Subject: Fan for our outdoor radio cabinets

Hello,

We build outdoor radio cabinets and need an axial fan with its own 48 V motor, for new cabinets and for replacing worn fans in the field. We expect to take 50,000 a year and want to pay no more than €35 each.

Each cabinet has to lose 1,500 W with the air warming by no more than 15 K. Our filters and racks pass about two thirds of a fan's free-air flow.

The place is made for the usual round fan, 172 mm across the flanges and 51 mm deep. Some cabinets hold it at the inlet, by six M4 screws and nuts on a 162 mm circle. Others hold it at the outlet, by six M4 screws on a 178 mm circle. Both sets are 60 degrees apart and in line. Around the outlet there is room up to 210 mm across. The fan must weigh less than 1 kg and work in any attitude. Finger guards are ours.

Supply is 40 to 60 V, with surges and the odd reversed connection; please stay under 40 W. Our latching 4-pole connector (two rows, 3 mm pitch) carries supply, return, a PWM speed command and a speed signal. If the command wire breaks, the fan must run at full speed. A blocked rotor must not burn it out. The lead should reach 200 mm past the rim, and people will lift the fan by it.

The air is damp and dusty, from -15 to +65 °C, but there is no direct rain. We want five years of non-stop running. The rotor should be balanced to G6.3, because our racks dislike vibration.

One technician swaps the fan on site with a screwdriver and a spanner, and must see from outside which way it blows.

Regards,
Cabinet engineering

---

**What the cabinet asks of the air and the motor**

Air of 65 °C weighs about 1.044 kg/m³. Removing 1,500 W at a rise of 15 K then takes 1,500 / (1.044 × 1,005 × 15) = 0.095 m³/s, or about 343 m³/h. The cabinet passes two thirds of the free flow, so the fan needs about 515 m³/h in free air. I aim at 540 to leave room for dirty filters.

Five years without a stop is 43,800 hours in air of up to 65 °C, in any attitude. The lead must carry the whole fan: 0.85 kg × 9.81 = 8.3 N.

**Fitting a motor and blades into 51 mm**

| Choice | Alternative | Why it loses |
|---|---|---|
| Rotor outside the stator, inside the hub | Motor behind the impeller | Stack and coil heads take 25 mm and the blades 29 mm: 54 mm before any strut |
| Single-phase motor, four transistors | Three-phase, six transistors | The fan turns one way and starts unloaded; the price aim decides |
| Two ball bearings | Sleeve bearing | Years of warm running in any attitude, with end thrust |
| Aluminium frame | Zinc | The plain wall alone, about 65 cm³, would gain 0.25 kg and take the fan past 1 kg |
| Aluminium frame | Moulded plastic | It would insulate the motor, whose heat has to reach the air stream |

The blades sit on a 75 mm hub and the motor fills it. Four struts at the outlet carry the motor base. With five blades, no two blades pass struts at the same moment, which spreads the tone.

**Blades for 540 m³/h**

The free ring between hub and bore is 0.0130 m². At 4,100 rpm a blade moves at 22.8 m/s, 53 mm from the axis, where its pitch is about 27 degrees. That gives 22.8 × tan 27° × 0.0130 = 0.15 m³/s, or about 540 m³/h. This is an estimate from pitch alone.

The tips run at a radius of 73.5 mm in a bore of 74.5 mm that widens with its draft. The gap is 1.1 to 1.5 mm, and opens to a little over 2 mm where the leading edges stand in the flared inlet.

**Bearings that stay put when the aluminium warms**

The 626 bearings (6 × 19 × 6 mm) sit in one tube, 22 mm apart. The tube is bored right through in one pass, so both seats share an axis. The press is only 0.01 mm. Aluminium grows about 10 millionths per kelvin more than steel, so the press is gone after 0.01 / (19 × 0.00001) = 53 K of warming. A motor in 65 °C air gets there. Two bore circlips therefore serve as shoulders between the bearings.

The shaft slides in the inner rings. A spring between rotor and front inner ring pushes the rotor toward the inlet, and a clip on the shaft pulls on the rear inner ring. Both outer rings are thus pressed on their circlips. The spring has 0.9 mm wire, a mean diameter of 7.5 mm and three active turns: 70,000 × 0.9⁴ / (8 × 7.5³ × 3) = 4.5 N/mm. Shortened from 10.5 to 7 mm, it gives 16 N.

The rotor weighs about 0.24 kg, so an axial knock above roughly 7 g can overcome the spring. A sleeve on the bush then lands on the inner ring after 0.5 mm. The rotor's foot has 1.5 mm to the motor base, so 1 mm remains.

**A motor that always starts the right way**

A four-pole ring magnet turns round four wound teeth. A single-phase motor has dead points, so each shoe falls away by 0.6 mm toward one side. The air gap grows from 0.6 to 1.2 mm along it, and the rotor should park off the dead point. Starts at -15 °C, in stiff grease, have yet to show it. A Hall sensor on the board, below the magnet's edge, reads the poles.

The board lies under the stator, with two bulk capacitors flat beneath it. These are 10.2 mm thick and clear the base's floor by 1.1 mm. A fuse, a series diode and a surge clamp belong at the supply input, and the capacitors are rated at 160 V. A pull-up on the PWM input is to give full speed when the wire breaks. The controller is to limit the current and stop the drive if the Hall signal stops. Of the board's parts only the capacitors are in the model yet; the others, Hall sensor included, must still be placed.

**Getting the lead out, and lifting by it**

One strut is a 12.4 mm wide channel, open toward the outlet. Its 7.4 mm slot continues as a window in the motor base, so the 6.85 mm wide plug passes through and the lead can come as a finished harness. Near the rim, a cable tie in a notch pinches the four cores on a cast saddle. A pull should therefore end there and not at the solder.

**Two bolt circles on one ring**

The 178 mm circle falls outside the flange, so six ears, 7 mm thick, reach out to 188 mm. The 162 mm circle falls inside the flared inlet, so small seats stand in the flare. Behind each, a flute in the wall makes room for an M4 washer: 4.6 mm from hole centre to wall, for a washer of 4.5 mm radius. The cost is a wall of about 1.4 mm at the flute's thinnest place.

**Pieces and how they are made at 50,000 a year**

| Piece | Material | Process | What it asks of the shape |
|---|---|---|---|
| Housing | Aluminium A380 | Die-cast with four slides, machined in one clamping, powder-coated | Draft, spread flanks on ears and pads, masked seats |
| Impeller | PA6-GF30 V0 | Moulded over the bell | Blades that don't overlap along the axis |
| Rotor bell | Steel DC01 | Deep-drawn, pierced, zinc-plated | Generous corner, holes after drawing |
| Rotor bush | Steel C10C | Cold-headed, pierced, zinc-plated, reamed, staked | A thin lip |
| Shaft | Stainless 420 | Turned, hardened, centreless ground | One diameter |
| Laminations, 27 and a pierced end sheet | M400-50A | Progressive die | Rounded corners, interlocks |
| Insulators, 2 | PBT-GF30 V0 | Injection-moulded | Draft, no undercut |
| Terminal pins, 4 | Brass C260 | Headed, knurled, tinned | A collar made in one blow |
| Drive board | FR4 | Etched, assembled, lacquered | Tall parts on one side |
| Preload spring | Stainless 304 | Coiled | Closed ends |
| Label | PET | Steel-rule die | Plain outline |

Bought: bearings, circlips, ring magnet, winding wire, capacitors, plug, cable tie and the harness.

The price aim favours one casting for ring, struts, base and tube, and moulding the blades straight onto the bell. That saves a joint and its fasteners.

**Order of assembly**

1. Stack the sheets; fit insulators and pins; wind the coils; solder on the board, capacitors and lead; dip the whole in varnish against damp.
2. Snap both circlips into the tube and press in a bearing from each end.
3. Pass the plug through the window, glue the stator on the tube and tie the lead. A rib in the base enters a notch in the board and sets the angle.
4. Mould the impeller over the bell, stake in the bush, press in the shaft, and press and glue in the magnet. Magnetise, then balance with putty in two rings of 15 pockets.
5. Drop in the spring, push the rotor home and fit the shaft's clip from the rear. Stick the label over the tube and run the fan.

**Check against the brief**

| Target | Verdict |
|---|---|
| 172 mm flanges, 51 mm deep | Met: 172 and 50.8 mm |
| Up to 210 mm at the outlet | Met: 188 mm |
| M4 on 162 and 178 mm circles | Met: six 4.5 mm holes on each, in line |
| Under 1 kg | Met: 0.85 kg |
| 1,500 W at 15 K | To be tested; the estimated flow leaves about a twentieth in hand at 65 °C |
| 40 to 60 V, under 40 W | To be tested; 33 W expected |
| Surges, reversed supply | To be tested |
| Speed command and signal, broken wire, blocked rotor | To be tested; the controller's firmware is still to be written |
| Latching 4-pole connector | Met: two rows, 3 mm pitch |
| Lead 200 mm past the rim | Met: about 230 mm |
| Lifting by the lead | To be tested at 8.3 N and above |
| Any attitude | Met for the rotor's weight: 2.4 N against 16 N of preload |
| -15 to +65 °C, damp and dust | To be tested |
| Five years non-stop | To be tested; grease and capacitors decide. The capacitors' 10,000 h at 105 °C double with every 10 K less, so they must stay below about 83 °C; the grease's life must be worked out |
| G6.3 | To be tested on the balancing machine |
| Swap with screwdriver and spanner | Open: at the ears the inlet flange leaves 89 − 86 = 3 mm beside the screw's axis, which a 6 mm screwdriver blade fills. The flange needs notches, or the screws a thinner blade. Only an open spanner reaches the inlet nuts; a socket doesn't |
| Air direction visible | Met: raised arrows for air and rotation |
| €35 | Not costed |

Weak spots that stay open:
- The motor is open to the air at the rotor's rim and where the lead leaves, so it relies on varnish and shielded bearings. If dust or damp gets past the shields, the bearings need rubber seals.
- The transistor that makes the gate supply loses an estimated 0.5 W on 48 V, and more on 60 V. It is the first part to measure in hot air.
- The drive of the bridge's upper transistors is unproven; its circuit must be worked out and tried from 40 to 60 V.
- The bell's 1.5 mm wall saturates between the poles and loses some flux, so the torque must be measured. If it falls short, the wall must be thicker.

design.py (build123d, millimetres) builds the pieces and their assembly, and ends with product, the parts list, where each made piece names the folder of its shop programs. Its other words: bodies: what moves as one, the first standing still; joins: how the copies of a body hold; joints: a tree, each at 0 in the pose drawn; flexible: thin and springy; springs: their two ends; cables: drawn only; order: each copy with the way it comes from, and how far; show: about six seconds of the product at work; stands: false if it is held, hung or bolted down; mounted: what a wall, door or bench holds; set: formed after fitting; part_of: the larger machine; in_place: wound, tied or threaded where it sits; yearly: how many are made in a year; spec: the ratings, loads, sizes and flows of such a product; tools: tool points with their payload.

FILE: design.py
"""Round 48 V brushless axial fan. Pieces are built about the z axis; the housing's outlet face is z = 0."""

import math

from build123d import *


# Housing, outside
DEPTH, FLANGE_R, WALL_R, RIM = 50.8, 86, 78, 3.3
RIB_R, RIB_Z = 81, (16, 28.5)
RAMP = (7.5, 17)  # the second rib rises between these distances from each flute
FIXINGS, FIXING_D = 6, 4.5  # M4 clearance, evenly spaced
PAD_R, PAD_Z, PAD_NOSE = 81, 43, 5.1  # the 162 bolt circle of round 172 fans
EAR_R, EAR_Z, EAR_NOSE = 89, 7, 5  # the cabinet's 178 bolt circle
FLANK = 17  # ears and pads spread enough for four slides to draw
BLEND, SEAT_W, SEAT_DEPTH = 2.5, 10.5, 0.7
FLUTE_Z, FLUTE_R, FLUTE_DEPTH = 25.5, 7.5, 1.6  # takes an M4 washer, ISO 7089
ARROW_AT, ARROW_Z, ARROW_OFF, ARROW_HIGH = 120, 37, 11.5, 0.6
# Housing, inside
BORE_R, MOUTH_R, OUTLET_R, PARTING = 74.5, 83, 77.5, 8.5
BACK, FLOOR, BASE_R, BASE_TOP = 1, 3, 36.3, 15.5
STRUTS, STRUT_TOP, CHANNEL_AT, CHANNEL_END, CHANNEL_W = 4, 10.5, 20, 21, 7.4
STRUT_T, STRUT_W, TIE_X, TIE_W, TIE_Z, SADDLE_Z = 4, 12.4, 66, 2.5, 6.3, 5
TUBE_D, TUBE_TOP, TUBE_LEAD, SEAT_D = 24, 38.5, 0.5, 18.99  # the seats are 19 M7
INDEX_AT, INDEX_R, INDEX_W = 20, 34, 2  # the rib that sets the board's angle, from the channel
# Bearings 626 and shaft
BEARING_D, BEARING_BORE, BEARING_W, BEARING_Z = 19, 6, 6, (5, 27)
INNER_RING_R, BALL_R, BALL_D = 5.1, 6.25, 3.5
SHAFT_D, BUSH_BORE, SHAFT_Z = 5.99, 5.97, 2.5
GROOVE_D, GROOVE_W, CLIP_T = 5.7, 0.8, 0.7  # DIN 471, size 6
BORE_GROOVE_D, BORE_GROOVE_W, BORE_CLIP_T = 20, 1.1, 1  # DIN 472, size 19
SPRING_D, SPRING_WIRE, SPRING_FREE, SPRING_L, STOP_GAP = 8.4, 0.9, 10.5, 7, 0.5
# Stator, board and lead
POLES, SHEETS, SHEET_T, STACK_Z = 4, 28, 0.5, 21.5
STATOR_R, SHOE_R, YOKE_R, TOOTH_W, SLOT_MOUTH, SHOE_TAPER, AIR_GAP = 28, 25, 16.5, 9, 3, 0.6, 0.6
STATOR_BORE, LOCK_X, LOCK_D, LOCK_H = TUBE_D + 0.05, 20.5, 2, 0.25
LINER, LINER_PLAY, END_PLATE, GUARD_H, COIL_BUILD = 1.1, 0.1, 1.2, 6, 4.5
PIN_D, PIN_R, PIN_L, PIN_GRIP, BOSS_H, PEG_R, PEG_D = 1, 17.4, 8, 3, 4, 16.5, 1.8
BOARD_R, BOARD_HOLE_R, BOARD_T = 33, 14, 1.2
CAN_D, CAN_L, CAN_R, CAN_PITCH, CAN_REACH, CAN_HOLE, CAN_SPREAD = 10.2, 20, 24.5, 5, 12.5, 0.8, 33
WIRE_D, WIRE_Z, WIRE_PAD_X, WIRE_PAD_PITCH, SLEEVE_D, PINCHED = 1.5, 5.5, 23.5, 3.6, 6, 1.3
PIN_HOLE, WIRE_HOLE, PEG_HOLE, PLUG_W, PLUG_H, PLUG_PITCH = 1.2, 1, 2.2, 6.85, 8.3, 3
LOOP = [((75, 31, -2), (-0.2, 0.5, -1)), ((60, 43, -7), (-1, 0.5, 0)), ((25, 42, -5), (-1, -0.4, 0.05)), ((-15, 5, -4), (-0.5, -1, 0)), ((-25, -50, -9), (0, -1, -0.1))]
LABEL_D, LABEL_T = 68, 0.2
# Rotor, with z = 0 at the inside of the bell's crown, CROWN_Z above the outlet face
CROWN_Z, SKIRT, BELL_R, BELL_T, BELL_CORNER, MAGNET_H = 45, -28, 33.5, 1.5, 5, 18
BUSH_TOP, BUSH_NOSE_D, BUSH_FLANGE_D, BUSH_FLANGE_T, BUSH_NECK_D, BUSH_HEAD_D = 2.3, 11, 15, 3, 11, 12.5
HUB_R, HUB_TOP, HUB_EYE_R, HUB_DRAFT = 37.5, 4, 13, 0.35
BLADES, TIP_R, EDGE_T, KEY_R, KEY_D = 5, 73.5, 1.4, 26, 4
POCKETS, POCKET_W, FACE_POCKET, SKIRT_POCKET = 15, 12, (32.5, 35, 3), (BELL_R - 0.5, 35.6, 10)  # inner and outer radius, depth
# Blade sections: distance from the axis, trailing edge (y, z), leading edge (y, z), camber, thickness
SECTIONS = [(30, (-16, -27), (18, 0.5), 3.4, 3.2), (53, (-25, -27), (32, 0.5), 4.4, 2.8), (76, (-29, -26.5), (52, 0.5), 4.8, 2.4)]

SPRING_Z, SHAFT_TOP = BEARING_Z[1] + BEARING_W, CROWN_Z + BUSH_TOP
BUSH_FOOT, SPRING_SEAT = SPRING_Z + STOP_GAP - CROWN_Z, SPRING_Z + SPRING_L - CROWN_Z
STACK_TOP = STACK_Z + SHEETS * SHEET_T
BOARD_Z = STACK_Z - GUARD_H
MAGNET_R, MAGNET_TOP = STATOR_R + AIR_GAP, (STACK_Z + STACK_TOP + MAGNET_H) / 2 - CROWN_Z
BORE_CLIP_Z = (BEARING_Z[0] + BEARING_W, BEARING_Z[1] - BORE_CLIP_T)
BORE_GROOVE_Z = (BORE_CLIP_Z[0] + BORE_CLIP_T - BORE_GROOVE_W, BORE_CLIP_Z[1])  # each clip bears on its groove's inner flank
PIN_ANGLES = [360 / POLES * (k + 0.5) for k in range(POLES)]
WIRE_PADS = [(WIRE_PAD_X, (k - 1.5) * WIRE_PAD_PITCH) for k in range(4)]  # +48 V, return, PWM, speed
CAVITIES = [(y * PLUG_PITCH / 2, z * PLUG_PITCH / 2) for y, z in ((1, 1), (1, -1), (-1, -1), (-1, 1))]
UP, FLIP = (Align.CENTER, Align.CENTER, Align.MIN), Rot(180, 0, 0)
# The bulk capacitors lie on the board lead to lead, so that their leads come through between two coils
CANS = [Rot(0, 0, -90 + way * CAN_SPREAD) * Pos(CAN_R, 0) * Rot(0, 0, 90 - 90 * way) for way in (1, -1)]
CAN_HOLES = [[tuple((can * Pos(side * CAN_PITCH / 2, -CAN_REACH)).position)[:2] for side in (way, -way)] for can, way in zip(CANS, (1, -1))]  # minus, plus


def polar(r, angle, z=0):
    return Vector(r * math.cos(math.radians(angle)), r * math.sin(math.radians(angle)), z)


def outline(*corners):
    """A polygon; a corner's third number is its radius."""
    with BuildSketch() as shape:
        Polygon(*[c[:2] for c in corners], align=None)
        for x, y, radius in (c for c in corners if len(c) == 3):
            fillet(shape.vertices().sort_by_distance((x, y, 0))[0], radius)
    return shape.sketch


def turned(*corners):
    """An outline in (r, z), revolved about the axis."""
    with BuildPart() as body:
        with BuildSketch(Plane.XZ):
            add(outline(*corners))
        revolve()
    return body.part


def bar(x0, x1, *half):
    """A prism along x, whose section is symmetric about y = 0."""
    with BuildPart() as body:
        with BuildSketch(Plane.YZ.offset(x0)):
            add(outline(*half, *[(-c[0], *c[1:]) for c in reversed(half)]))
        extrude(amount=x1 - x0, dir=(1, 0, 0))
    return body.part


def ring(outer, inner, height):
    return turned((inner, 0), (outer, 0), (outer, height), (inner, height))


def lobes(centre, nose):
    """The plan of the ears or the pads: round noses on flanks that spread toward the wall."""
    apex, root = centre + nose / math.sin(math.radians(FLANK)), BORE_R - 5
    half = (apex - root) * math.tan(math.radians(FLANK))
    with BuildSketch() as plan:
        with PolarLocations(0, FIXINGS):
            add(outline((root, -half), (apex, 0, nose), (root, half)))
    return plan.sketch


def blended_lobes(centre, nose, height, flange):
    """Ears or pads that stand on a flange and blend into it."""
    with BuildPart() as body:
        Cylinder(FLANGE_R + 20, RIM - 0.2, align=UP)
        extrude(lobes(centre, nose), height)
        fillet(body.edges().filter_by_position(Axis.Z, RIM - 0.3, RIM).filter_by(lambda e: e.length < 100), BLEND)
        extrude(flange, height + 1, mode=Mode.INTERSECT)
    return body.part


def rib(z):
    return turned((WALL_R - 0.5, z - 3), (WALL_R + 0.6, z - 0.95, 2), (RIB_R, z - 0.6, 0.5),
                  (RIB_R, z + 0.6, 0.5), (WALL_R + 0.6, z + 0.95, 2), (WALL_R - 0.5, z + 3))


def drum():
    """The wall and both flanges, before the air bore."""
    return turned((0, 0), (FLANGE_R, 0), (FLANGE_R, RIM), (WALL_R, RIM + 0.8, 3.5), (WALL_R, DEPTH - RIM - 1, 5),
                  (FLANGE_R, DEPTH - RIM), (FLANGE_R, DEPTH, 0.6), (0, DEPTH))


def channel():
    """The room for the lead, open toward the outlet; the plug passes through the window that it leaves in the base."""
    with BuildPart() as room:
        add(bar(CHANNEL_END - 1, FLANGE_R + 1, (CHANNEL_W / 2 + 0.5, -1), (CHANNEL_W / 2, PARTING, 0.8)))
        split(bisect_by=Plane((CHANNEL_END, 0, FLOOR), z_dir=(1, 0, -0.06)))
    return Rot(0, 0, CHANNEL_AT) * room.part


def housing_blank():
    """The housing without its bearing tube and screw holes."""
    with BuildPart() as broken_rib:
        add(rib(RIB_Z[1]))
        foot, crest = (WALL_R**2 - RAMP[0] ** 2) ** 0.5 - 0.1, (RIB_R**2 - RAMP[1] ** 2) ** 0.5
        with BuildSketch():
            with PolarLocations(0, FIXINGS):
                Polygon((BORE_R, -RAMP[0]), (foot, -RAMP[0]), (2 * crest - foot, RAMP[0] - 2 * RAMP[1]), (FLANGE_R, 0),
                        (2 * crest - foot, 2 * RAMP[1] - RAMP[0]), (foot, RAMP[0]), (BORE_R, RAMP[0]), align=None)
        extrude(amount=DEPTH, mode=Mode.SUBTRACT)
    with BuildPart() as arrows:
        arrow = outline((-4, -0.7), (0.5, -0.7), (0.5, -2.2), (4, 0), (0.5, 2.2), (0.5, 0.7), (-4, 0.7))
        with BuildSketch(Plane.YZ.offset(BORE_R)):
            with Locations(Location((ARROW_OFF, ARROW_Z)), Location((-ARROW_OFF, ARROW_Z), -90)):  # rotation, air flow
                add(arrow)
        extrude(amount=5, dir=polar(1, FLANK))
        Cylinder(WALL_R + ARROW_HIGH, DEPTH, align=UP, mode=Mode.INTERSECT)
    with BuildPart() as saddle:
        with BuildSketch(Plane.XY.offset(PARTING + 0.2)):
            with Locations((TIE_X, 0)):
                Rectangle(TIE_W + 0.5, CHANNEL_W + 1)
        extrude(amount=SADDLE_Z - PARTING - 0.2, taper=3)
        fillet(saddle.edges().group_by(Axis.Z)[0], 0.6)
    with BuildSketch(Plane.XY.offset(1)) as inlet_flange:
        Circle(FLANGE_R)
    with BuildSketch() as outlet_flange:
        Circle(FLANGE_R)
        add(lobes(EAR_R, EAR_NOSE))
        fillet(outlet_flange.vertices().filter_by(lambda v: abs(math.hypot(v.X, v.Y) - FLANGE_R) < 0.01), BLEND)
    with BuildPart() as housing:
        add([drum(), rib(RIB_Z[0]), broken_rib.part, Rot(0, 0, ARROW_AT) * arrows.part])
        # Flutes for the nuts
        with Locations((0, 0, FLUTE_Z)), PolarLocations(WALL_R - FLUTE_DEPTH + FLUTE_R, FIXINGS):
            add(turned((0, 0), (FLUTE_R - 2, 0), (FLUTE_R, 1.2), (FLUTE_R, PAD_Z - FLUTE_Z), (0, PAD_Z - FLUTE_Z)), mode=Mode.SUBTRACT)
        # Ears on the outlet flange, pads on the inlet flange
        add(blended_lobes(EAR_R, EAR_NOSE + 0.1, EAR_Z, outlet_flange.sketch))
        add(Pos(0, 0, DEPTH) * FLIP * blended_lobes(PAD_R, PAD_NOSE, DEPTH - PAD_Z, inlet_flange.sketch))
        # Air bore with its bell mouth
        add(turned((0, 0), (OUTLET_R, 0), (BORE_R, PARTING), (BORE_R + 0.6, DEPTH, MOUTH_R - BORE_R - 0.6), (FLANGE_R, DEPTH), (FLANGE_R, DEPTH + 1), (0, DEPTH + 1)), mode=Mode.SUBTRACT)
        # Screw seats in the bell mouth
        with Locations((0, 0, PAD_Z + 1)), PolarLocations(PAD_R, FIXINGS):
            Cone(4.6, 4.2, DEPTH - PAD_Z - 1 - SEAT_DEPTH, align=UP)
        with Locations((0, 0, DEPTH - SEAT_DEPTH)), PolarLocations(PAD_R, FIXINGS):
            Box(14, SEAT_W, 1, align=UP, mode=Mode.SUBTRACT)
        # Motor base, struts and the channel strut
        add(turned((0, BACK), (BASE_R - 0.3, BACK, 1), (BASE_R, PARTING), (BASE_R - 0.2, BASE_TOP), (BASE_R - 2.3, BASE_TOP), (BASE_R - 2.9, FLOOR, 1.5), (0, FLOOR)))
        with PolarLocations(0, STRUTS - 1, CHANNEL_AT + 360 / STRUTS, 360 - 360 / STRUTS):
            add(bar(BASE_R - 1.5, OUTLET_R, (STRUT_T / 2 - 0.7, BACK, 0.8), (STRUT_T / 2, PARTING), (STRUT_T / 2 - 0.6, STRUT_TOP, 1.2)))
        add(Rot(0, 0, CHANNEL_AT) * bar(BASE_R - 2.2, OUTLET_R, (STRUT_W / 2 - 0.3, BACK), (STRUT_W / 2, PARTING), (STRUT_W / 2 - 0.4, STRUT_TOP, 1.5)))
        add(channel(), mode=Mode.SUBTRACT)
        # The cable tie runs in a notch, and draws the cores onto a saddle that stands above it
        with Locations(Location(polar(TIE_X, CHANNEL_AT, TIE_Z), (0, 0, CHANNEL_AT))):
            Box(TIE_W + 0.5, STRUT_W + 2, TIE_Z, align=(Align.CENTER, Align.CENTER, Align.MAX), mode=Mode.SUBTRACT)
        add(Rot(0, 0, CHANNEL_AT) * saddle.part)
        # The rib in the board's notch
        with BuildSketch(Plane.XY.offset(BASE_TOP)):
            with PolarLocations(INDEX_R - 0.5, 1, CHANNEL_AT + INDEX_AT):
                SlotOverall(4, INDEX_W)
        extrude(amount=FLOOR - BASE_TOP - 0.5, taper=-1.5)
    return housing.part


def tube(seat, bore):
    """The bearing tube and the room inside it, from the outlines of stator seat and bearing bore."""
    shoulder = TUBE_D / 2 + 1
    return (turned((0, FLOOR - 1), (shoulder + 2, FLOOR - 1), (shoulder + 2, FLOOR), (shoulder + 0.4, FLOOR, 1.2), *seat, (0, seat[-1][1])),
            turned((0, 0), (SEAT_D / 2 + 1, 0), (SEAT_D / 2, FLOOR), *bore, (0, bore[-1][1])))


def make_housing():
    outside, inside = tube([(TUBE_D / 2 + 1, STACK_Z), (TUBE_D / 2, STACK_Z), (TUBE_D / 2, TUBE_TOP - TUBE_LEAD), (TUBE_D / 2 - TUBE_LEAD, TUBE_TOP)],
                           [(SEAT_D / 2, TUBE_TOP - TUBE_LEAD), (SEAT_D / 2 + TUBE_LEAD, TUBE_TOP)])
    blank = housing_blank()
    with BuildPart() as housing:
        add([blank, outside])
        add(inside, mode=Mode.SUBTRACT)
        with Locations(*[(0, 0, z) for z in BORE_GROOVE_Z]):
            Cylinder(BORE_GROOVE_D / 2, BORE_GROOVE_W, align=UP, mode=Mode.SUBTRACT)
        with BuildSketch():
            with PolarLocations(EAR_R, FIXINGS):
                Circle(FIXING_D / 2)
        extrude(amount=EAR_Z, mode=Mode.SUBTRACT)
        with BuildSketch(Plane.XY.offset(PAD_Z)):
            with PolarLocations(PAD_R, FIXINGS):
                Circle(FIXING_D / 2)
        extrude(amount=DEPTH - PAD_Z, mode=Mode.SUBTRACT)
    return housing.part


def slot(inset=0.0, corner=0.8):
    """The winding slot between the teeth on +x and +y."""
    with BuildSketch() as shape:
        Circle(SHOE_R - inset)
        Circle(YOKE_R + inset, mode=Mode.SUBTRACT)
        with Locations((TOOTH_W / 2 + inset, TOOTH_W / 2 + inset)):
            Rectangle(SHOE_R, SHOE_R, align=Align.MIN, mode=Mode.INTERSECT)
        fillet(shape.vertices(), corner)
    return shape.sketch


def shoes():
    """The stator's rim: each shoe falls away to one side, so that the rotor parks where it can start."""
    with BuildSketch() as shape:
        with BuildLine():
            for a in PIN_ANGLES:
                ThreePointArc(polar(STATOR_R - SHOE_TAPER, a), polar(STATOR_R - SHOE_TAPER / 3, a + 180 / POLES), polar(STATOR_R, a + 360 / POLES))
                Line(polar(STATOR_R, a), polar(STATOR_R - SHOE_TAPER, a))
        make_face()
    return shape.sketch


def core_sheet():
    """One sheet of the four-tooth stator core."""
    with BuildPart() as sheet:
        with BuildSketch():
            add(shoes())
            Circle(STATOR_BORE / 2, mode=Mode.SUBTRACT)
            with PolarLocations(0, POLES):
                add(slot(), mode=Mode.SUBTRACT)
            with PolarLocations(SHOE_R, POLES, PIN_ANGLES[0]):
                Rectangle(8, SLOT_MOUTH, mode=Mode.SUBTRACT)
        extrude(amount=SHEET_T)
    return sheet.part


def make_lamination():
    """Half-sheared pegs lock each sheet into the next."""
    with BuildPart() as sheet:
        add(core_sheet())
        with PolarLocations(LOCK_X, POLES):
            Cylinder(LOCK_D / 2, SHEET_T + LOCK_H, align=UP)
            Cylinder(LOCK_D / 2, LOCK_H, align=UP, mode=Mode.SUBTRACT)
    return sheet.part


def make_end_lamination():
    """Pierced in place of the pegs, so that one stack parts from the next."""
    with BuildPart() as sheet:
        add(core_sheet())
        with PolarLocations(LOCK_X, POLES):
            Cylinder(LOCK_D / 2, SHEET_T, align=UP, mode=Mode.SUBTRACT)
    return sheet.part


def make_insulator():
    """z = 0 lies on the stack; the slot liners go down into it, the coil guards stand up."""
    collar, guard, wall, reach = YOKE_R + LINER, SHOE_R - LINER, 1.3, SHEETS * SHEET_T / 2 - 0.3
    with BuildPart() as liner:
        extrude(slot(LINER_PLAY), reach, dir=(0, 0, -1), taper=0.55)
        extrude(slot(LINER, 0.4), reach, dir=(0, 0, -1), taper=-0.55, mode=Mode.SUBTRACT)
    with BuildPart() as guards:
        with BuildSketch():
            with PolarLocations(SHOE_R, POLES):
                Rectangle(10, TOOTH_W + 2 * COIL_BUILD)
        extrude(amount=GUARD_H, taper=1)
        add(turned((guard, END_PLATE), (guard + wall, END_PLATE), (guard + wall - 0.1, GUARD_H), (guard + 0.1, GUARD_H)), mode=Mode.INTERSECT)
    with BuildPart() as insulator:
        with BuildSketch():
            Circle(guard + wall)
            Circle(collar - wall, mode=Mode.SUBTRACT)
            with PolarLocations(0, POLES):
                add(slot(LINER, 0.4), mode=Mode.SUBTRACT)
        extrude(amount=END_PLATE)
        with PolarLocations(0, POLES):
            add(liner.part)
        add([guards.part, turned((collar - wall, END_PLATE), (collar, END_PLATE), (collar - 0.1, GUARD_H), (collar - wall + 0.1, GUARD_H))])
        with BuildSketch(Plane.XY.offset(END_PLATE)):
            with PolarLocations(SHOE_R, POLES, PIN_ANGLES[0]):
                Rectangle(6, SLOT_MOUTH - 0.4)
        extrude(amount=-reach - END_PLATE, taper=-0.6, mode=Mode.SUBTRACT)
        # Bosses for the terminal pins, in notches of the collar
        with PolarLocations(PIN_R, POLES, PIN_ANGLES[0]):
            Cone(1.55, 1.45, BOSS_H, align=UP)
        with Locations((0, 0, BOSS_H)), PolarLocations(PIN_R, POLES, PIN_ANGLES[0]):
            Box(6, 6, GUARD_H, align=UP, mode=Mode.SUBTRACT)
        with Locations((0, 0, BOSS_H - PIN_GRIP - 0.2)), PolarLocations(PIN_R, POLES, PIN_ANGLES[0]):
            Cylinder((PIN_D - 0.01) / 2, BOSS_H, align=UP, mode=Mode.SUBTRACT)
        # One peg marks the first coil, and lets the board go on one way only
        with Locations((PEG_R, 0, 0)):
            Cone(PEG_D / 2 + 0.15, PEG_D / 2, GUARD_H + BOARD_T + 0.5, align=UP)
    return insulator.part


def make_coil():
    """Wound on the tooth that points to +x, z = 0 at the middle of the stack; the turns are drawn as one body"""
    wide, high = TOOTH_W + 2 * LINER, SHEETS * SHEET_T + 2 * END_PLATE
    with BuildPart() as coil:
        with BuildSketch(Plane.YZ):
            RectangleRounded(wide + 2 * COIL_BUILD, high + 2 * COIL_BUILD, COIL_BUILD)
            Rectangle(wide, high, mode=Mode.SUBTRACT)
        extrude(amount=SHOE_R)
        Cylinder(SHOE_R - LINER - 0.2, 2 * high, mode=Mode.INTERSECT)
        Cylinder(YOKE_R + LINER + 0.2, 2 * high, mode=Mode.SUBTRACT)
    return coil.part


def pin_profile():
    """The terminal pin, with the collar that seats on its boss at z = 0."""
    r = PIN_D / 2
    return [(0, PIN_GRIP - PIN_L), (r, PIN_GRIP - PIN_L), (r, -0.5), (0.9, -0.5), (0.9, 0), (r, 0), (r, PIN_GRIP - 0.3), (r - 0.15, PIN_GRIP), (0, PIN_GRIP)]


def make_terminal_pin():
    return turned(*pin_profile())


def make_drive_board():
    """The parts stand on top, toward the motor base; +x points along the channel."""
    with BuildPart() as board:
        with BuildSketch():
            Circle(BOARD_R)
            Circle(BOARD_HOLE_R, mode=Mode.SUBTRACT)
            with PolarLocations(PIN_R, POLES):
                Circle(PIN_HOLE / 2, mode=Mode.SUBTRACT)
            with Locations(*WIRE_PADS):
                Circle(WIRE_HOLE / 2, mode=Mode.SUBTRACT)
            with Locations(*CAN_HOLES[0], *CAN_HOLES[1]):
                Circle(CAN_HOLE / 2, mode=Mode.SUBTRACT)
            with PolarLocations(PEG_R, 1, PIN_ANGLES[0]):
                Circle(PEG_HOLE / 2, mode=Mode.SUBTRACT)
            with PolarLocations(INDEX_R, 1, -INDEX_AT):
                SlotOverall(6, INDEX_W + 0.7, mode=Mode.SUBTRACT)
        extrude(amount=BOARD_T)
    return board.part

def make_bulk_capacitor():
    """Lies along y on z = 0, its leads bent down through the board."""
    r, wire = CAN_D / 2, (CAN_HOLE - 0.2) / 2
    with BuildPart() as can:
        with Locations((0, 0, r)):
            Cylinder(r, CAN_L, rotation=(90, 0, 0))
        fillet(can.edges().filter_by(GeomType.CIRCLE), 0.6)
        for x in (-CAN_PITCH / 2, CAN_PITCH / 2):
            with BuildLine() as lead:
                FilletPolyline((x, 0, r), (x, -CAN_REACH, r), (x, -CAN_REACH, -BOARD_T - 1), radius=1)
            with BuildSketch(Plane((x, 0, r), z_dir=(0, -1, 0))):
                Circle(wire)
            sweep(path=lead.wire())
    return can.part


def make_bearing_inner():
    with BuildPart() as inner:
        add(ring(INNER_RING_R, BEARING_BORE / 2, BEARING_W))
        with Locations((0, 0, BEARING_W / 2)):
            Torus(BALL_R, BALL_D / 2 + 0.02, mode=Mode.SUBTRACT)
    return inner.part


def make_bearing_outer():
    """The outer ring, its balls and both shields as one body"""
    r, lip, land, shield = BEARING_D / 2, INNER_RING_R + 0.2, 7.9, 0.3
    with BuildPart() as outer:
        add(turned((lip, shield), (land, shield), (land, 0), (r, 0, 0.3), (r, BEARING_W, 0.3), (land, BEARING_W), (land, BEARING_W - shield), (lip, BEARING_W - shield)))
        with Locations((0, 0, BEARING_W / 2)):
            Torus(BALL_R, BALL_D / 2)
    return outer.part


def make_shaft():
    """Slides in the inner rings, so that the spring can preload them; pressed in until it is flush with the bush."""
    groove, r, root = BEARING_Z[0] - CLIP_T, SHAFT_D / 2, GROOVE_D / 2
    return turned((0, SHAFT_Z), (r - 0.4, SHAFT_Z), (r, SHAFT_Z + 0.4), (r, groove), (root, groove), (root, groove + GROOVE_W),
                  (r, groove + GROOVE_W), (r, SHAFT_TOP - 0.8), (r - 0.3, SHAFT_TOP), (0, SHAFT_TOP))


def make_circlip():
    with BuildPart() as clip:
        with BuildSketch():
            with Locations((-0.3, 0)):
                Circle(GROOVE_D / 2 + 1.1)
            with Locations((4, 0)):
                RectangleRounded(3, 5.4, 1)
            Circle(GROOVE_D / 2, mode=Mode.SUBTRACT)
            with Locations((4, 0)):
                Rectangle(4, 0.8, mode=Mode.SUBTRACT)
            with Locations((4.2, 1.5), (4.2, -1.5)):
                Circle(0.6, mode=Mode.SUBTRACT)
        extrude(amount=CLIP_T)
    return clip.part


def make_bore_circlip():
    """A shoulder in the tube: the preload presses an outer ring on it, and so holds the ring when its warm seat lets go."""
    r = BORE_GROOVE_D / 2
    with BuildPart() as clip:
        with BuildSketch():
            Circle(r)
            with Locations((0.4, 0)):
                Circle(r - 1.8, mode=Mode.SUBTRACT)
            with PolarLocations(r - 2.1, 2, -24, 96):
                Circle(2)
                Circle(1, mode=Mode.SUBTRACT)
            with Locations((r, 0)):
                Rectangle(r, 3, mode=Mode.SUBTRACT)
        extrude(amount=BORE_CLIP_T)
    return clip.part


def make_preload_spring():
    return ring(SPRING_D / 2, SPRING_D / 2 - SPRING_WIRE, SPRING_L)


def bush_profile():
    """From the spring's seat, round the sleeve that stops the rotor on the inner ring, to the underside of the bell."""
    well = SPRING_D / 2 + 0.2
    return [(well, SPRING_SEAT), (well, BUSH_FOOT), (BUSH_NOSE_D / 2, BUSH_FOOT), (BUSH_NOSE_D / 2, -BUSH_FLANGE_T),
            (BUSH_FLANGE_D / 2, -BUSH_FLANGE_T), (BUSH_FLANGE_D / 2, 0)]


def make_rotor_bush():
    """Drawn as staked: the neck has swelled to fill the bell's hole."""
    bore, neck, head = BUSH_BORE / 2, BUSH_NECK_D / 2, BUSH_HEAD_D / 2
    return turned((bore, SPRING_SEAT), *bush_profile(), (neck, 0), (neck, BELL_T), (head, BELL_T), (head, BUSH_TOP), (bore, BUSH_TOP))


def bell_form(inset=0.0, foot=SKIRT):
    """The solid within the bell's outer face, or within its inner one."""
    return turned((0, foot), (BELL_R - inset, foot), (BELL_R - inset, BELL_T - inset, BELL_CORNER - inset), (0, BELL_T - inset))


def make_rotor_bell():
    with BuildPart() as bell:
        add(bell_form())
        add(bell_form(BELL_T), mode=Mode.SUBTRACT)
        with BuildSketch():
            Circle(BUSH_NECK_D / 2)
            with PolarLocations(KEY_R, BLADES):
                Circle(KEY_D / 2)
        extrude(amount=BELL_T, mode=Mode.SUBTRACT)
    return bell.part


def make_ring_magnet():
    """Drawn as fitted: it yields, and lies tight on the bell's wall all round."""
    return ring(BELL_R - BELL_T + 0.02, MAGNET_R, MAGNET_H)


def blade(below=False):
    """One twisted, cambered blade along +x, or all that lies below its camber line."""
    with BuildPart() as body:
        for x, tail, nose, camber, thick in SECTIONS:
            tail, nose, edge = Vector(tail), Vector(nose), Vector(0, EDGE_T / 2)
            normal = (nose - tail).normalized().rotate(Axis.Z, 90)
            crown = (tail + nose) / 2 + normal * camber
            with BuildSketch(Plane.YZ.offset(x)):
                with BuildLine():
                    if below:
                        tail, nose = tail + (tail - nose) * 0.015, nose + (nose - tail) * 0.015
                        ThreePointArc(tail, crown, nose)
                        Polyline(nose, (nose.X + 2, SKIRT - 1), (tail.X - 0.5, SKIRT - 1), tail)
                    else:
                        ThreePointArc(tail + edge, crown + normal * thick / 2, nose + edge)
                        Line(nose + edge, nose - edge)
                        ThreePointArc(nose - edge, crown - normal * thick / 2, tail - edge)
                        Line(tail - edge, tail + edge)
                make_face()
        loft()
        if not below:
            Cylinder(TIP_R, 2 * DEPTH, mode=Mode.INTERSECT)
    return body.part


def pockets(inner, outer, depth):
    """A ring of pockets for balancing putty, open at z = 0; the putty is left out"""
    with BuildPart() as room:
        with PolarLocations(0, POCKETS):
            add(bar(inner - 2, outer + 1, (POCKET_W / 2, 0), (POCKET_W / 2 - 0.3, depth, 0.5)))
        add(turned((inner, 0), (outer, 0), (outer - 0.2, depth), (inner + 0.2, depth)), mode=Mode.INTERSECT)
    return room.part


def hub_forms():
    """The hub draws toward the inlet, and under each blade toward the outlet."""
    with BuildPart() as above:
        add(turned((0, SKIRT), (HUB_R, SKIRT), (HUB_R - HUB_DRAFT, HUB_TOP, 2), (HUB_EYE_R + 0.5, HUB_TOP, 0.8), (HUB_EYE_R, BELL_T), (0, BELL_T)))
        add(Pos(0, 0, HUB_TOP) * FLIP * pockets(*FACE_POCKET), mode=Mode.SUBTRACT)
    return above.part, turned((0, SKIRT), (HUB_R - 2 * HUB_DRAFT, SKIRT), (HUB_R - HUB_DRAFT, BELL_T), (0, BELL_T))


def key():
    """The plastic that runs through a hole of the bell, and forms a head inside it and a rib that stops the magnet."""
    wall = BELL_R - BELL_T
    with BuildPart() as body:
        add(bar(KEY_R - 1, BELL_R, (1.2, MAGNET_TOP), (1.4, 0)))
        add(turned((KEY_R, 0), (MAGNET_R + 1, MAGNET_TOP), (wall, MAGNET_TOP), (wall, 0, BELL_CORNER - BELL_T)), mode=Mode.INTERSECT)
        with Locations((KEY_R, 0, 0)):
            add(turned((0, -1.2), (KEY_D / 2 + 0.3, -1.2), (KEY_D / 2 + 0.45, 0), (KEY_D / 2, 0), (KEY_D / 2, BELL_T), (0, BELL_T)))
    return body.part


def make_impeller():
    """Blades at 34 to 22 degrees, for about 540 m3/h and 19 W at 4,100 rpm; moulded over the bell, and balanced in two planes."""
    above, under = hub_forms()
    with BuildPart() as impeller:
        add(above)
        with PolarLocations(0, BLADES):
            add(blade(below=True) - under, mode=Mode.SUBTRACT)
            add(blade())
        add([bell_form(), Pos(0, 0, SKIRT) * pockets(*SKIRT_POCKET)], mode=Mode.SUBTRACT)
        with PolarLocations(0, BLADES):
            add(key())
    return impeller.part


def make_cable_tie():
    """Drawn tight: it slopes from the strut's corners to the cores, which it pinches on the saddle."""
    row, grip, side = 2 * WIRE_D + 0.1, SADDLE_Z - PINCHED, STRUT_W / 2
    with BuildPart() as tie:
        add(bar(-TIE_W / 2, TIE_W / 2, (row + 0.4, grip - 1, 1.5), (side + 1, TIE_Z - 0.5, 1.2), (side + 1, STRUT_TOP + 1, 1.8)))
        with Locations((0, side, PARTING)):
            Box(4.5, 3.8, 4.5, align=(Align.CENTER, Align.MIN, Align.CENTER))
        add(bar(-TIE_W, TIE_W, (row, grip, 0.5), (side, TIE_Z, 0.2), (side, STRUT_TOP, 0.8)), mode=Mode.SUBTRACT)
    return tie.part


def make_plug():
    """Latching receptacle, two rows at 3 mm pitch; the wires enter at x = 0."""
    with BuildPart() as plug:
        Box(7.5, PLUG_W, PLUG_H, align=(Align.MIN, Align.CENTER, Align.CENTER))
        with BuildSketch(Plane.YZ):
            with GridLocations(PLUG_PITCH, PLUG_PITCH, 2, 2):
                Rectangle(2.5, 2.5)
        extrude(amount=14)
        with BuildSketch(Plane.YZ.offset(14)):
            with GridLocations(PLUG_PITCH, PLUG_PITCH, 2, 2):
                Rectangle(1.3, 1.3)
        extrude(amount=-6, mode=Mode.SUBTRACT)
        with BuildSketch(Plane.XZ):
            Polygon((5, 3), (7, 3), (7, 5), (11.5, 5), (11.5, 4), (13.5, 5.2), (13.5, 6), (1, 6.6), (1, 5.6), (5, 5.2), align=None)
        extrude(amount=1.7, both=True)
    return plug.part


def make_label():
    with BuildPart() as label:
        Cylinder(LABEL_D / 2, LABEL_T, align=UP)
    return label.part


FAN = Location((0, 0, FLANGE_R), (90, 0, 0))
CHANNEL = FAN * Rot(0, 0, CHANNEL_AT)
STATOR = CHANNEL * Rot(0, 0, -PIN_ANGLES[0])
BOARD = CHANNEL * Pos(0, 0, BOARD_Z) * FLIP
ROTOR = FAN * Pos(0, 0, CROWN_Z)
PLUG = Location((20, 12, PLUG_H / 2))

if __name__ == "__main__":
    lamination, insulator, coil, pin = make_lamination(), make_insulator(), make_coil(), make_terminal_pin()
    outer, inner, bore_circlip, capacitor = make_bearing_outer(), make_bearing_inner(), make_bore_circlip(), make_bulk_capacitor()
    assembly = Compound(children=[
        FAN * make_housing(),  # Housing-1
        *[FAN * Pos(0, 0, z) * outer for z in BEARING_Z],  # Bearing outer ring
        *[FAN * Pos(0, 0, z) * inner for z in BEARING_Z],  # Bearing inner ring
        *[FAN * Pos(0, 0, z) * bore_circlip for z in BORE_CLIP_Z],  # Bore circlip
        *[STATOR * Pos(0, 0, STACK_Z + k * SHEET_T) * lamination for k in range(SHEETS - 1)],  # Lamination
        STATOR * Pos(0, 0, STACK_TOP - SHEET_T) * make_end_lamination(),  # End lamination-1
        STATOR * Pos(0, 0, STACK_Z) * FLIP * insulator,  # Insulator-1
        STATOR * Pos(0, 0, STACK_TOP) * insulator,  # Insulator-2
        *[STATOR * Pos(0, 0, (STACK_Z + STACK_TOP) / 2) * at * coil for at in PolarLocations(0, POLES)],  # Coil
        *[STATOR * Pos(polar(PIN_R, a, STACK_Z - BOSS_H)) * pin for a in PIN_ANGLES],  # Terminal pin
        BOARD * make_drive_board(),  # Drive board-1
        *[BOARD * Pos(0, 0, BOARD_T) * can * capacitor for can in CANS],  # Bulk capacitor
        CHANNEL * Pos(TIE_X, 0, 0) * make_cable_tie(),  # Cable tie-1
        PLUG * make_plug(),  # Plug-1
        ROTOR * make_rotor_bell(),  # Rotor bell-1
        ROTOR * make_rotor_bush(),  # Rotor bush-1
        ROTOR * make_impeller(),  # Impeller-1
        ROTOR * Pos(0, 0, MAGNET_TOP - MAGNET_H) * make_ring_magnet(),  # Ring magnet-1
        FAN * make_shaft(),  # Shaft-1
        FAN * Pos(0, 0, SPRING_Z) * make_preload_spring(),  # Preload spring-1
        FAN * Pos(0, 0, BEARING_Z[0] - CLIP_T) * make_circlip(),  # Circlip-1
        FAN * Pos(0, 0, BACK - LABEL_T) * make_label(),  # Label-1
    ])


def point(frame, *at):
    return list((frame * Pos(*at)).position)


def via(frame, at, way):
    """A place that a cable passes, and its direction there."""
    return ["frame", point(frame, *at), list(((frame * Pos(*way)).position - frame.position).normalized())]


def in_channel(*at):
    return via(CHANNEL, at, (1, 0, 0))


lead = [in_channel(BORE_R, 0, WIRE_Z), *[via(FAN, at, way) for at, way in LOOP], via(PLUG, (-12, 0, 0), (1, 0, 0))]
# The sleeve starts beyond the tie; the heat-shrink that holds its ends on the cores is left out
sleeve = {"d": SLEEVE_D, "finish": "black fabric", "through": [in_channel(TIE_X + 2 * TIE_W, 0, WIRE_Z), *lead]}
core_run = [(BOARD_R, WIRE_Z), (TIE_X - 4 * TIE_W, WIRE_Z), *[(TIE_X + side * TIE_W / 2, SADDLE_Z - PINCHED / 2) for side in (-1, 1)]]
cores = [{"d": WIRE_D, "finish": f"{colour} plastic",
          "through": [via(CHANNEL, (pad_x, -pad_y, BOARD_Z - BOARD_T), (0, 0, -1)), *[in_channel(x, -pad_y / WIRE_PAD_PITCH * WIRE_D, z) for x, z in core_run],
                      *lead, via(PLUG, (0, *cavity), (1, 0, 0))]}
         for colour, (pad_x, pad_y), cavity in zip(("red", "blue", "violet", "white"), WIRE_PADS, CAVITIES)]
# Each coil's ends are soldered on the pins beside it: two strings of two coils lie between pins 2 and 4, wound so that the poles alternate
tails = [{"d": 0.33, "finish": "copper",
          "through": [via(STATOR * at, (PIN_R + 1, side * TOOTH_W * 0.8, STACK_Z - END_PLATE - COIL_BUILD + 0.6), (-0.5, side, 0)),
                      via(STATOR * at, polar(PIN_R, side * PIN_ANGLES[0], BOARD_Z + 0.8), (-1, side * 0.6, 0))]}
         for at in PolarLocations(0, POLES) for side in (-1, 1)]
laminations = [*[f"Lamination-{k + 1}" for k in range(SHEETS - 1)], "End lamination-1"]
coils, pins = ([f"{name}-{k + 1}" for k in range(POLES)] for name in ("Coil", "Terminal pin"))
capacitors = ["Bulk capacitor-1", "Bulk capacitor-2"]
INLET, OUTLET = [0, -1, 0], [0, 1, 0]

product = {
    "name": "Round 48 V axial fan, 172 x 51",
    "yearly": 50000,
    "pieces": {
        "Housing": {"folder": "housing", "material": "aluminium A380", "finish": "black paint"},  # the paint is a powder coat
        "Bearing outer ring": {"bought": "BEARING 626"},
        "Bearing inner ring": {"bought": "BEARING 626"},
        "Bore circlip": {"bought": "circlip DIN 472 19 x 1", "material": "spring steel", "finish": "blackened steel", "grams": 0.8, "flexible": True},
        "Lamination": {"folder": "lamination", "material": "electrical steel M400-50A", "finish": "steel"},
        "End lamination": {"folder": "end_lamination", "material": "electrical steel M400-50A", "finish": "steel"},
        "Insulator": {"folder": "insulator", "material": "PBT-GF30 V0", "finish": "white plastic"},
        # Only the wire is bought; it is wound on the insulated teeth
        "Coil": {"bought": "enamelled copper wire 0.3, class F, wound as a coil of 190 turns, 3.2 ohm", "material": "copper", "finish": "copper", "grams": 8.3},
        "Terminal pin": {"folder": "terminal_pin", "material": "brass C260", "finish": "tin"},
        "Drive board": {"folder": "drive_board", "material": "FR4", "finish": "green plastic"},
        "Bulk capacitor": {"bought": "electrolytic capacitor 47 uF 160 V, 10 x 20, 105 C, 10000 h, 0.3 A ripple", "material": "aluminium", "finish": "dark blue plastic", "grams": 2.3},
        "Cable tie": {"bought": "cable tie 2.5 x 100", "material": "PA6", "finish": "black plastic", "grams": 0.3, "flexible": True},
        "Plug": {"bought": "latching plug, 4 poles, 3 mm pitch, 5 A, with crimp contacts", "material": "PA6 V0", "finish": "black plastic", "grams": 1.5},
        "Rotor bell": {"folder": "rotor_bell", "material": "steel DC01", "finish": "zinc steel"},
        "Rotor bush": {"folder": "rotor_bush", "material": "cold-heading steel C10C", "finish": "zinc steel", "set": True},
        "Impeller": {"folder": "impeller", "material": "PA6-GF30 V0", "finish": "black plastic"},
        "Ring magnet": {"bought": "ring magnet, rubber-bonded ferrite, 4 poles, 0.27 T, 64 x 57.2 x 18", "material": "ferrite", "finish": "dark grey plastic", "grams": 43},
        "Shaft": {"folder": "shaft", "material": "stainless steel 420", "finish": "steel"},
        "Preload spring": {"folder": "preload_spring", "material": "stainless steel 304", "finish": "steel"},
        "Circlip": {"bought": "circlip DIN 471 6 x 0.7", "material": "spring steel", "finish": "blackened steel", "grams": 0.1, "flexible": True},
        "Label": {"folder": "label", "material": "PET", "finish": "light grey plastic"},
    },
    "bodies": {"frame": ["Housing-1"],
               "rotor": ["Rotor bell-1", "Rotor bush-1", "Impeller-1", "Ring magnet-1", "Shaft-1", "Preload spring-1", "Circlip-1", "Bearing inner ring-1", "Bearing inner ring-2"]},
    "joins": [*[[f"Bearing outer ring-{k}", "Housing-1", "press"] for k in (1, 2)], *[[f"Bore circlip-{k}", "Housing-1", "snap"] for k in (1, 2)],
              *[[sheet, "Housing-1", "glue"] for sheet in laminations],
              *[[coil, f"Insulator-{k}", "tie"] for coil in coils for k in (1, 2)],
              *[[pin, "Insulator-1", "press"] for pin in pins], *[[pin, "Drive board-1", "solder"] for pin in pins],
              *[[can, "Drive board-1", how] for can in capacitors for how in ("solder", "glue")],
              ["Cable tie-1", "Housing-1", "tie"], ["Label-1", "Housing-1", "glue"],
              ["Rotor bush-1", "Rotor bell-1", "stake"], ["Impeller-1", "Rotor bell-1", "overmould"], ["Ring magnet-1", "Rotor bell-1", "press"], ["Ring magnet-1", "Rotor bell-1", "glue"],
              ["Shaft-1", "Rotor bush-1", "press"], ["Circlip-1", "Shaft-1", "snap"]],
    "joints": [{"name": "spin", "type": "hinge", "on": "frame", "moves": "rotor", "at": point(FAN, 0, 0, SPRING_Z), "axis": INLET}],
    "springs": [{"copy": "Preload spring-1", "from": ["rotor", point(FAN, 0, 0, SPRING_Z)], "to": ["rotor", point(FAN, 0, 0, SPRING_Z + SPRING_L)]}],
    "cables": [sleeve, *cores, *tails],
    "order": [
        {"put": ["Housing-1"]},
        {"put": ["Bore circlip-1"], "from": OUTLET, "travel": 15},
        {"put": ["Bore circlip-2"], "from": INLET, "travel": 30},
        {"put": ["Bearing outer ring-1", "Bearing inner ring-1"], "from": OUTLET, "travel": 15},
        {"put": ["Bearing outer ring-2", "Bearing inner ring-2"], "from": INLET, "travel": 30},
        # Once the lead is soldered on, stator and board are dipped in varnish against damp; the film isn't drawn
        {"group": "stator", "steps": [
            {"put": laminations[:1]}, *[{"put": [sheet], "from": INLET, "travel": 5} for sheet in laminations[1:]],  # interlocked in the die
            {"put": ["Insulator-1"], "from": OUTLET, "travel": 15}, {"put": ["Insulator-2"], "from": INLET, "travel": 15},
            {"put": pins, "from": OUTLET, "travel": 10}, {"put": coils, "in_place": "wound"},
            {"put": ["Drive board-1"], "from": OUTLET, "travel": 10}, {"put": capacitors, "from": OUTLET, "travel": 10}]},
        {"put": ["@stator"], "from": INLET, "travel": 55},
        {"put": ["Plug-1"], "from": [0, 0, 1], "travel": 10},  # it comes on the finished lead, and goes through the base's window ahead of the stator
        {"put": ["Cable tie-1"], "in_place": "tied"},
        {"group": "rotor", "steps": [
            {"put": ["Rotor bell-1"]}, {"put": ["Impeller-1"], "from": INLET, "travel": 35},  # moulded in place, not pushed on
            {"put": ["Rotor bush-1"], "from": OUTLET, "travel": 35}, {"put": ["Shaft-1"], "from": OUTLET, "travel": 35},
            {"put": ["Ring magnet-1"], "from": OUTLET, "travel": 35}]},
        {"put": ["Preload spring-1"], "from": INLET, "travel": 20},
        {"put": ["@rotor"], "from": INLET, "travel": 55},
        {"put": ["Circlip-1"], "from": OUTLET, "travel": 8},
        {"put": ["Label-1"], "from": OUTLET, "travel": 5}],
    "show": [{"move": {"spin": 120}, "seconds": 1, "steady": True}, {"move": {"spin": 1680}, "seconds": 4, "steady": True}, {"move": {"spin": 1800}, "seconds": 1, "steady": True}],
    "stands": False, "mounted": ["Housing-1"], "part_of": "outdoor radio cabinet",
    "spec": {"volts": 48, "watts": 33, "grams": 850, "size": [188, None, 172], "mates": [["Housing-1", f"PCD {2 * PAD_R}"], ["Housing-1", f"PCD {2 * EAR_R}"]],
             "swap": {"pull": INLET, "grip": "Housing-1", "tools": True},
             "air": {"in": INLET, "watts": 1500, "rise": 15}},
}
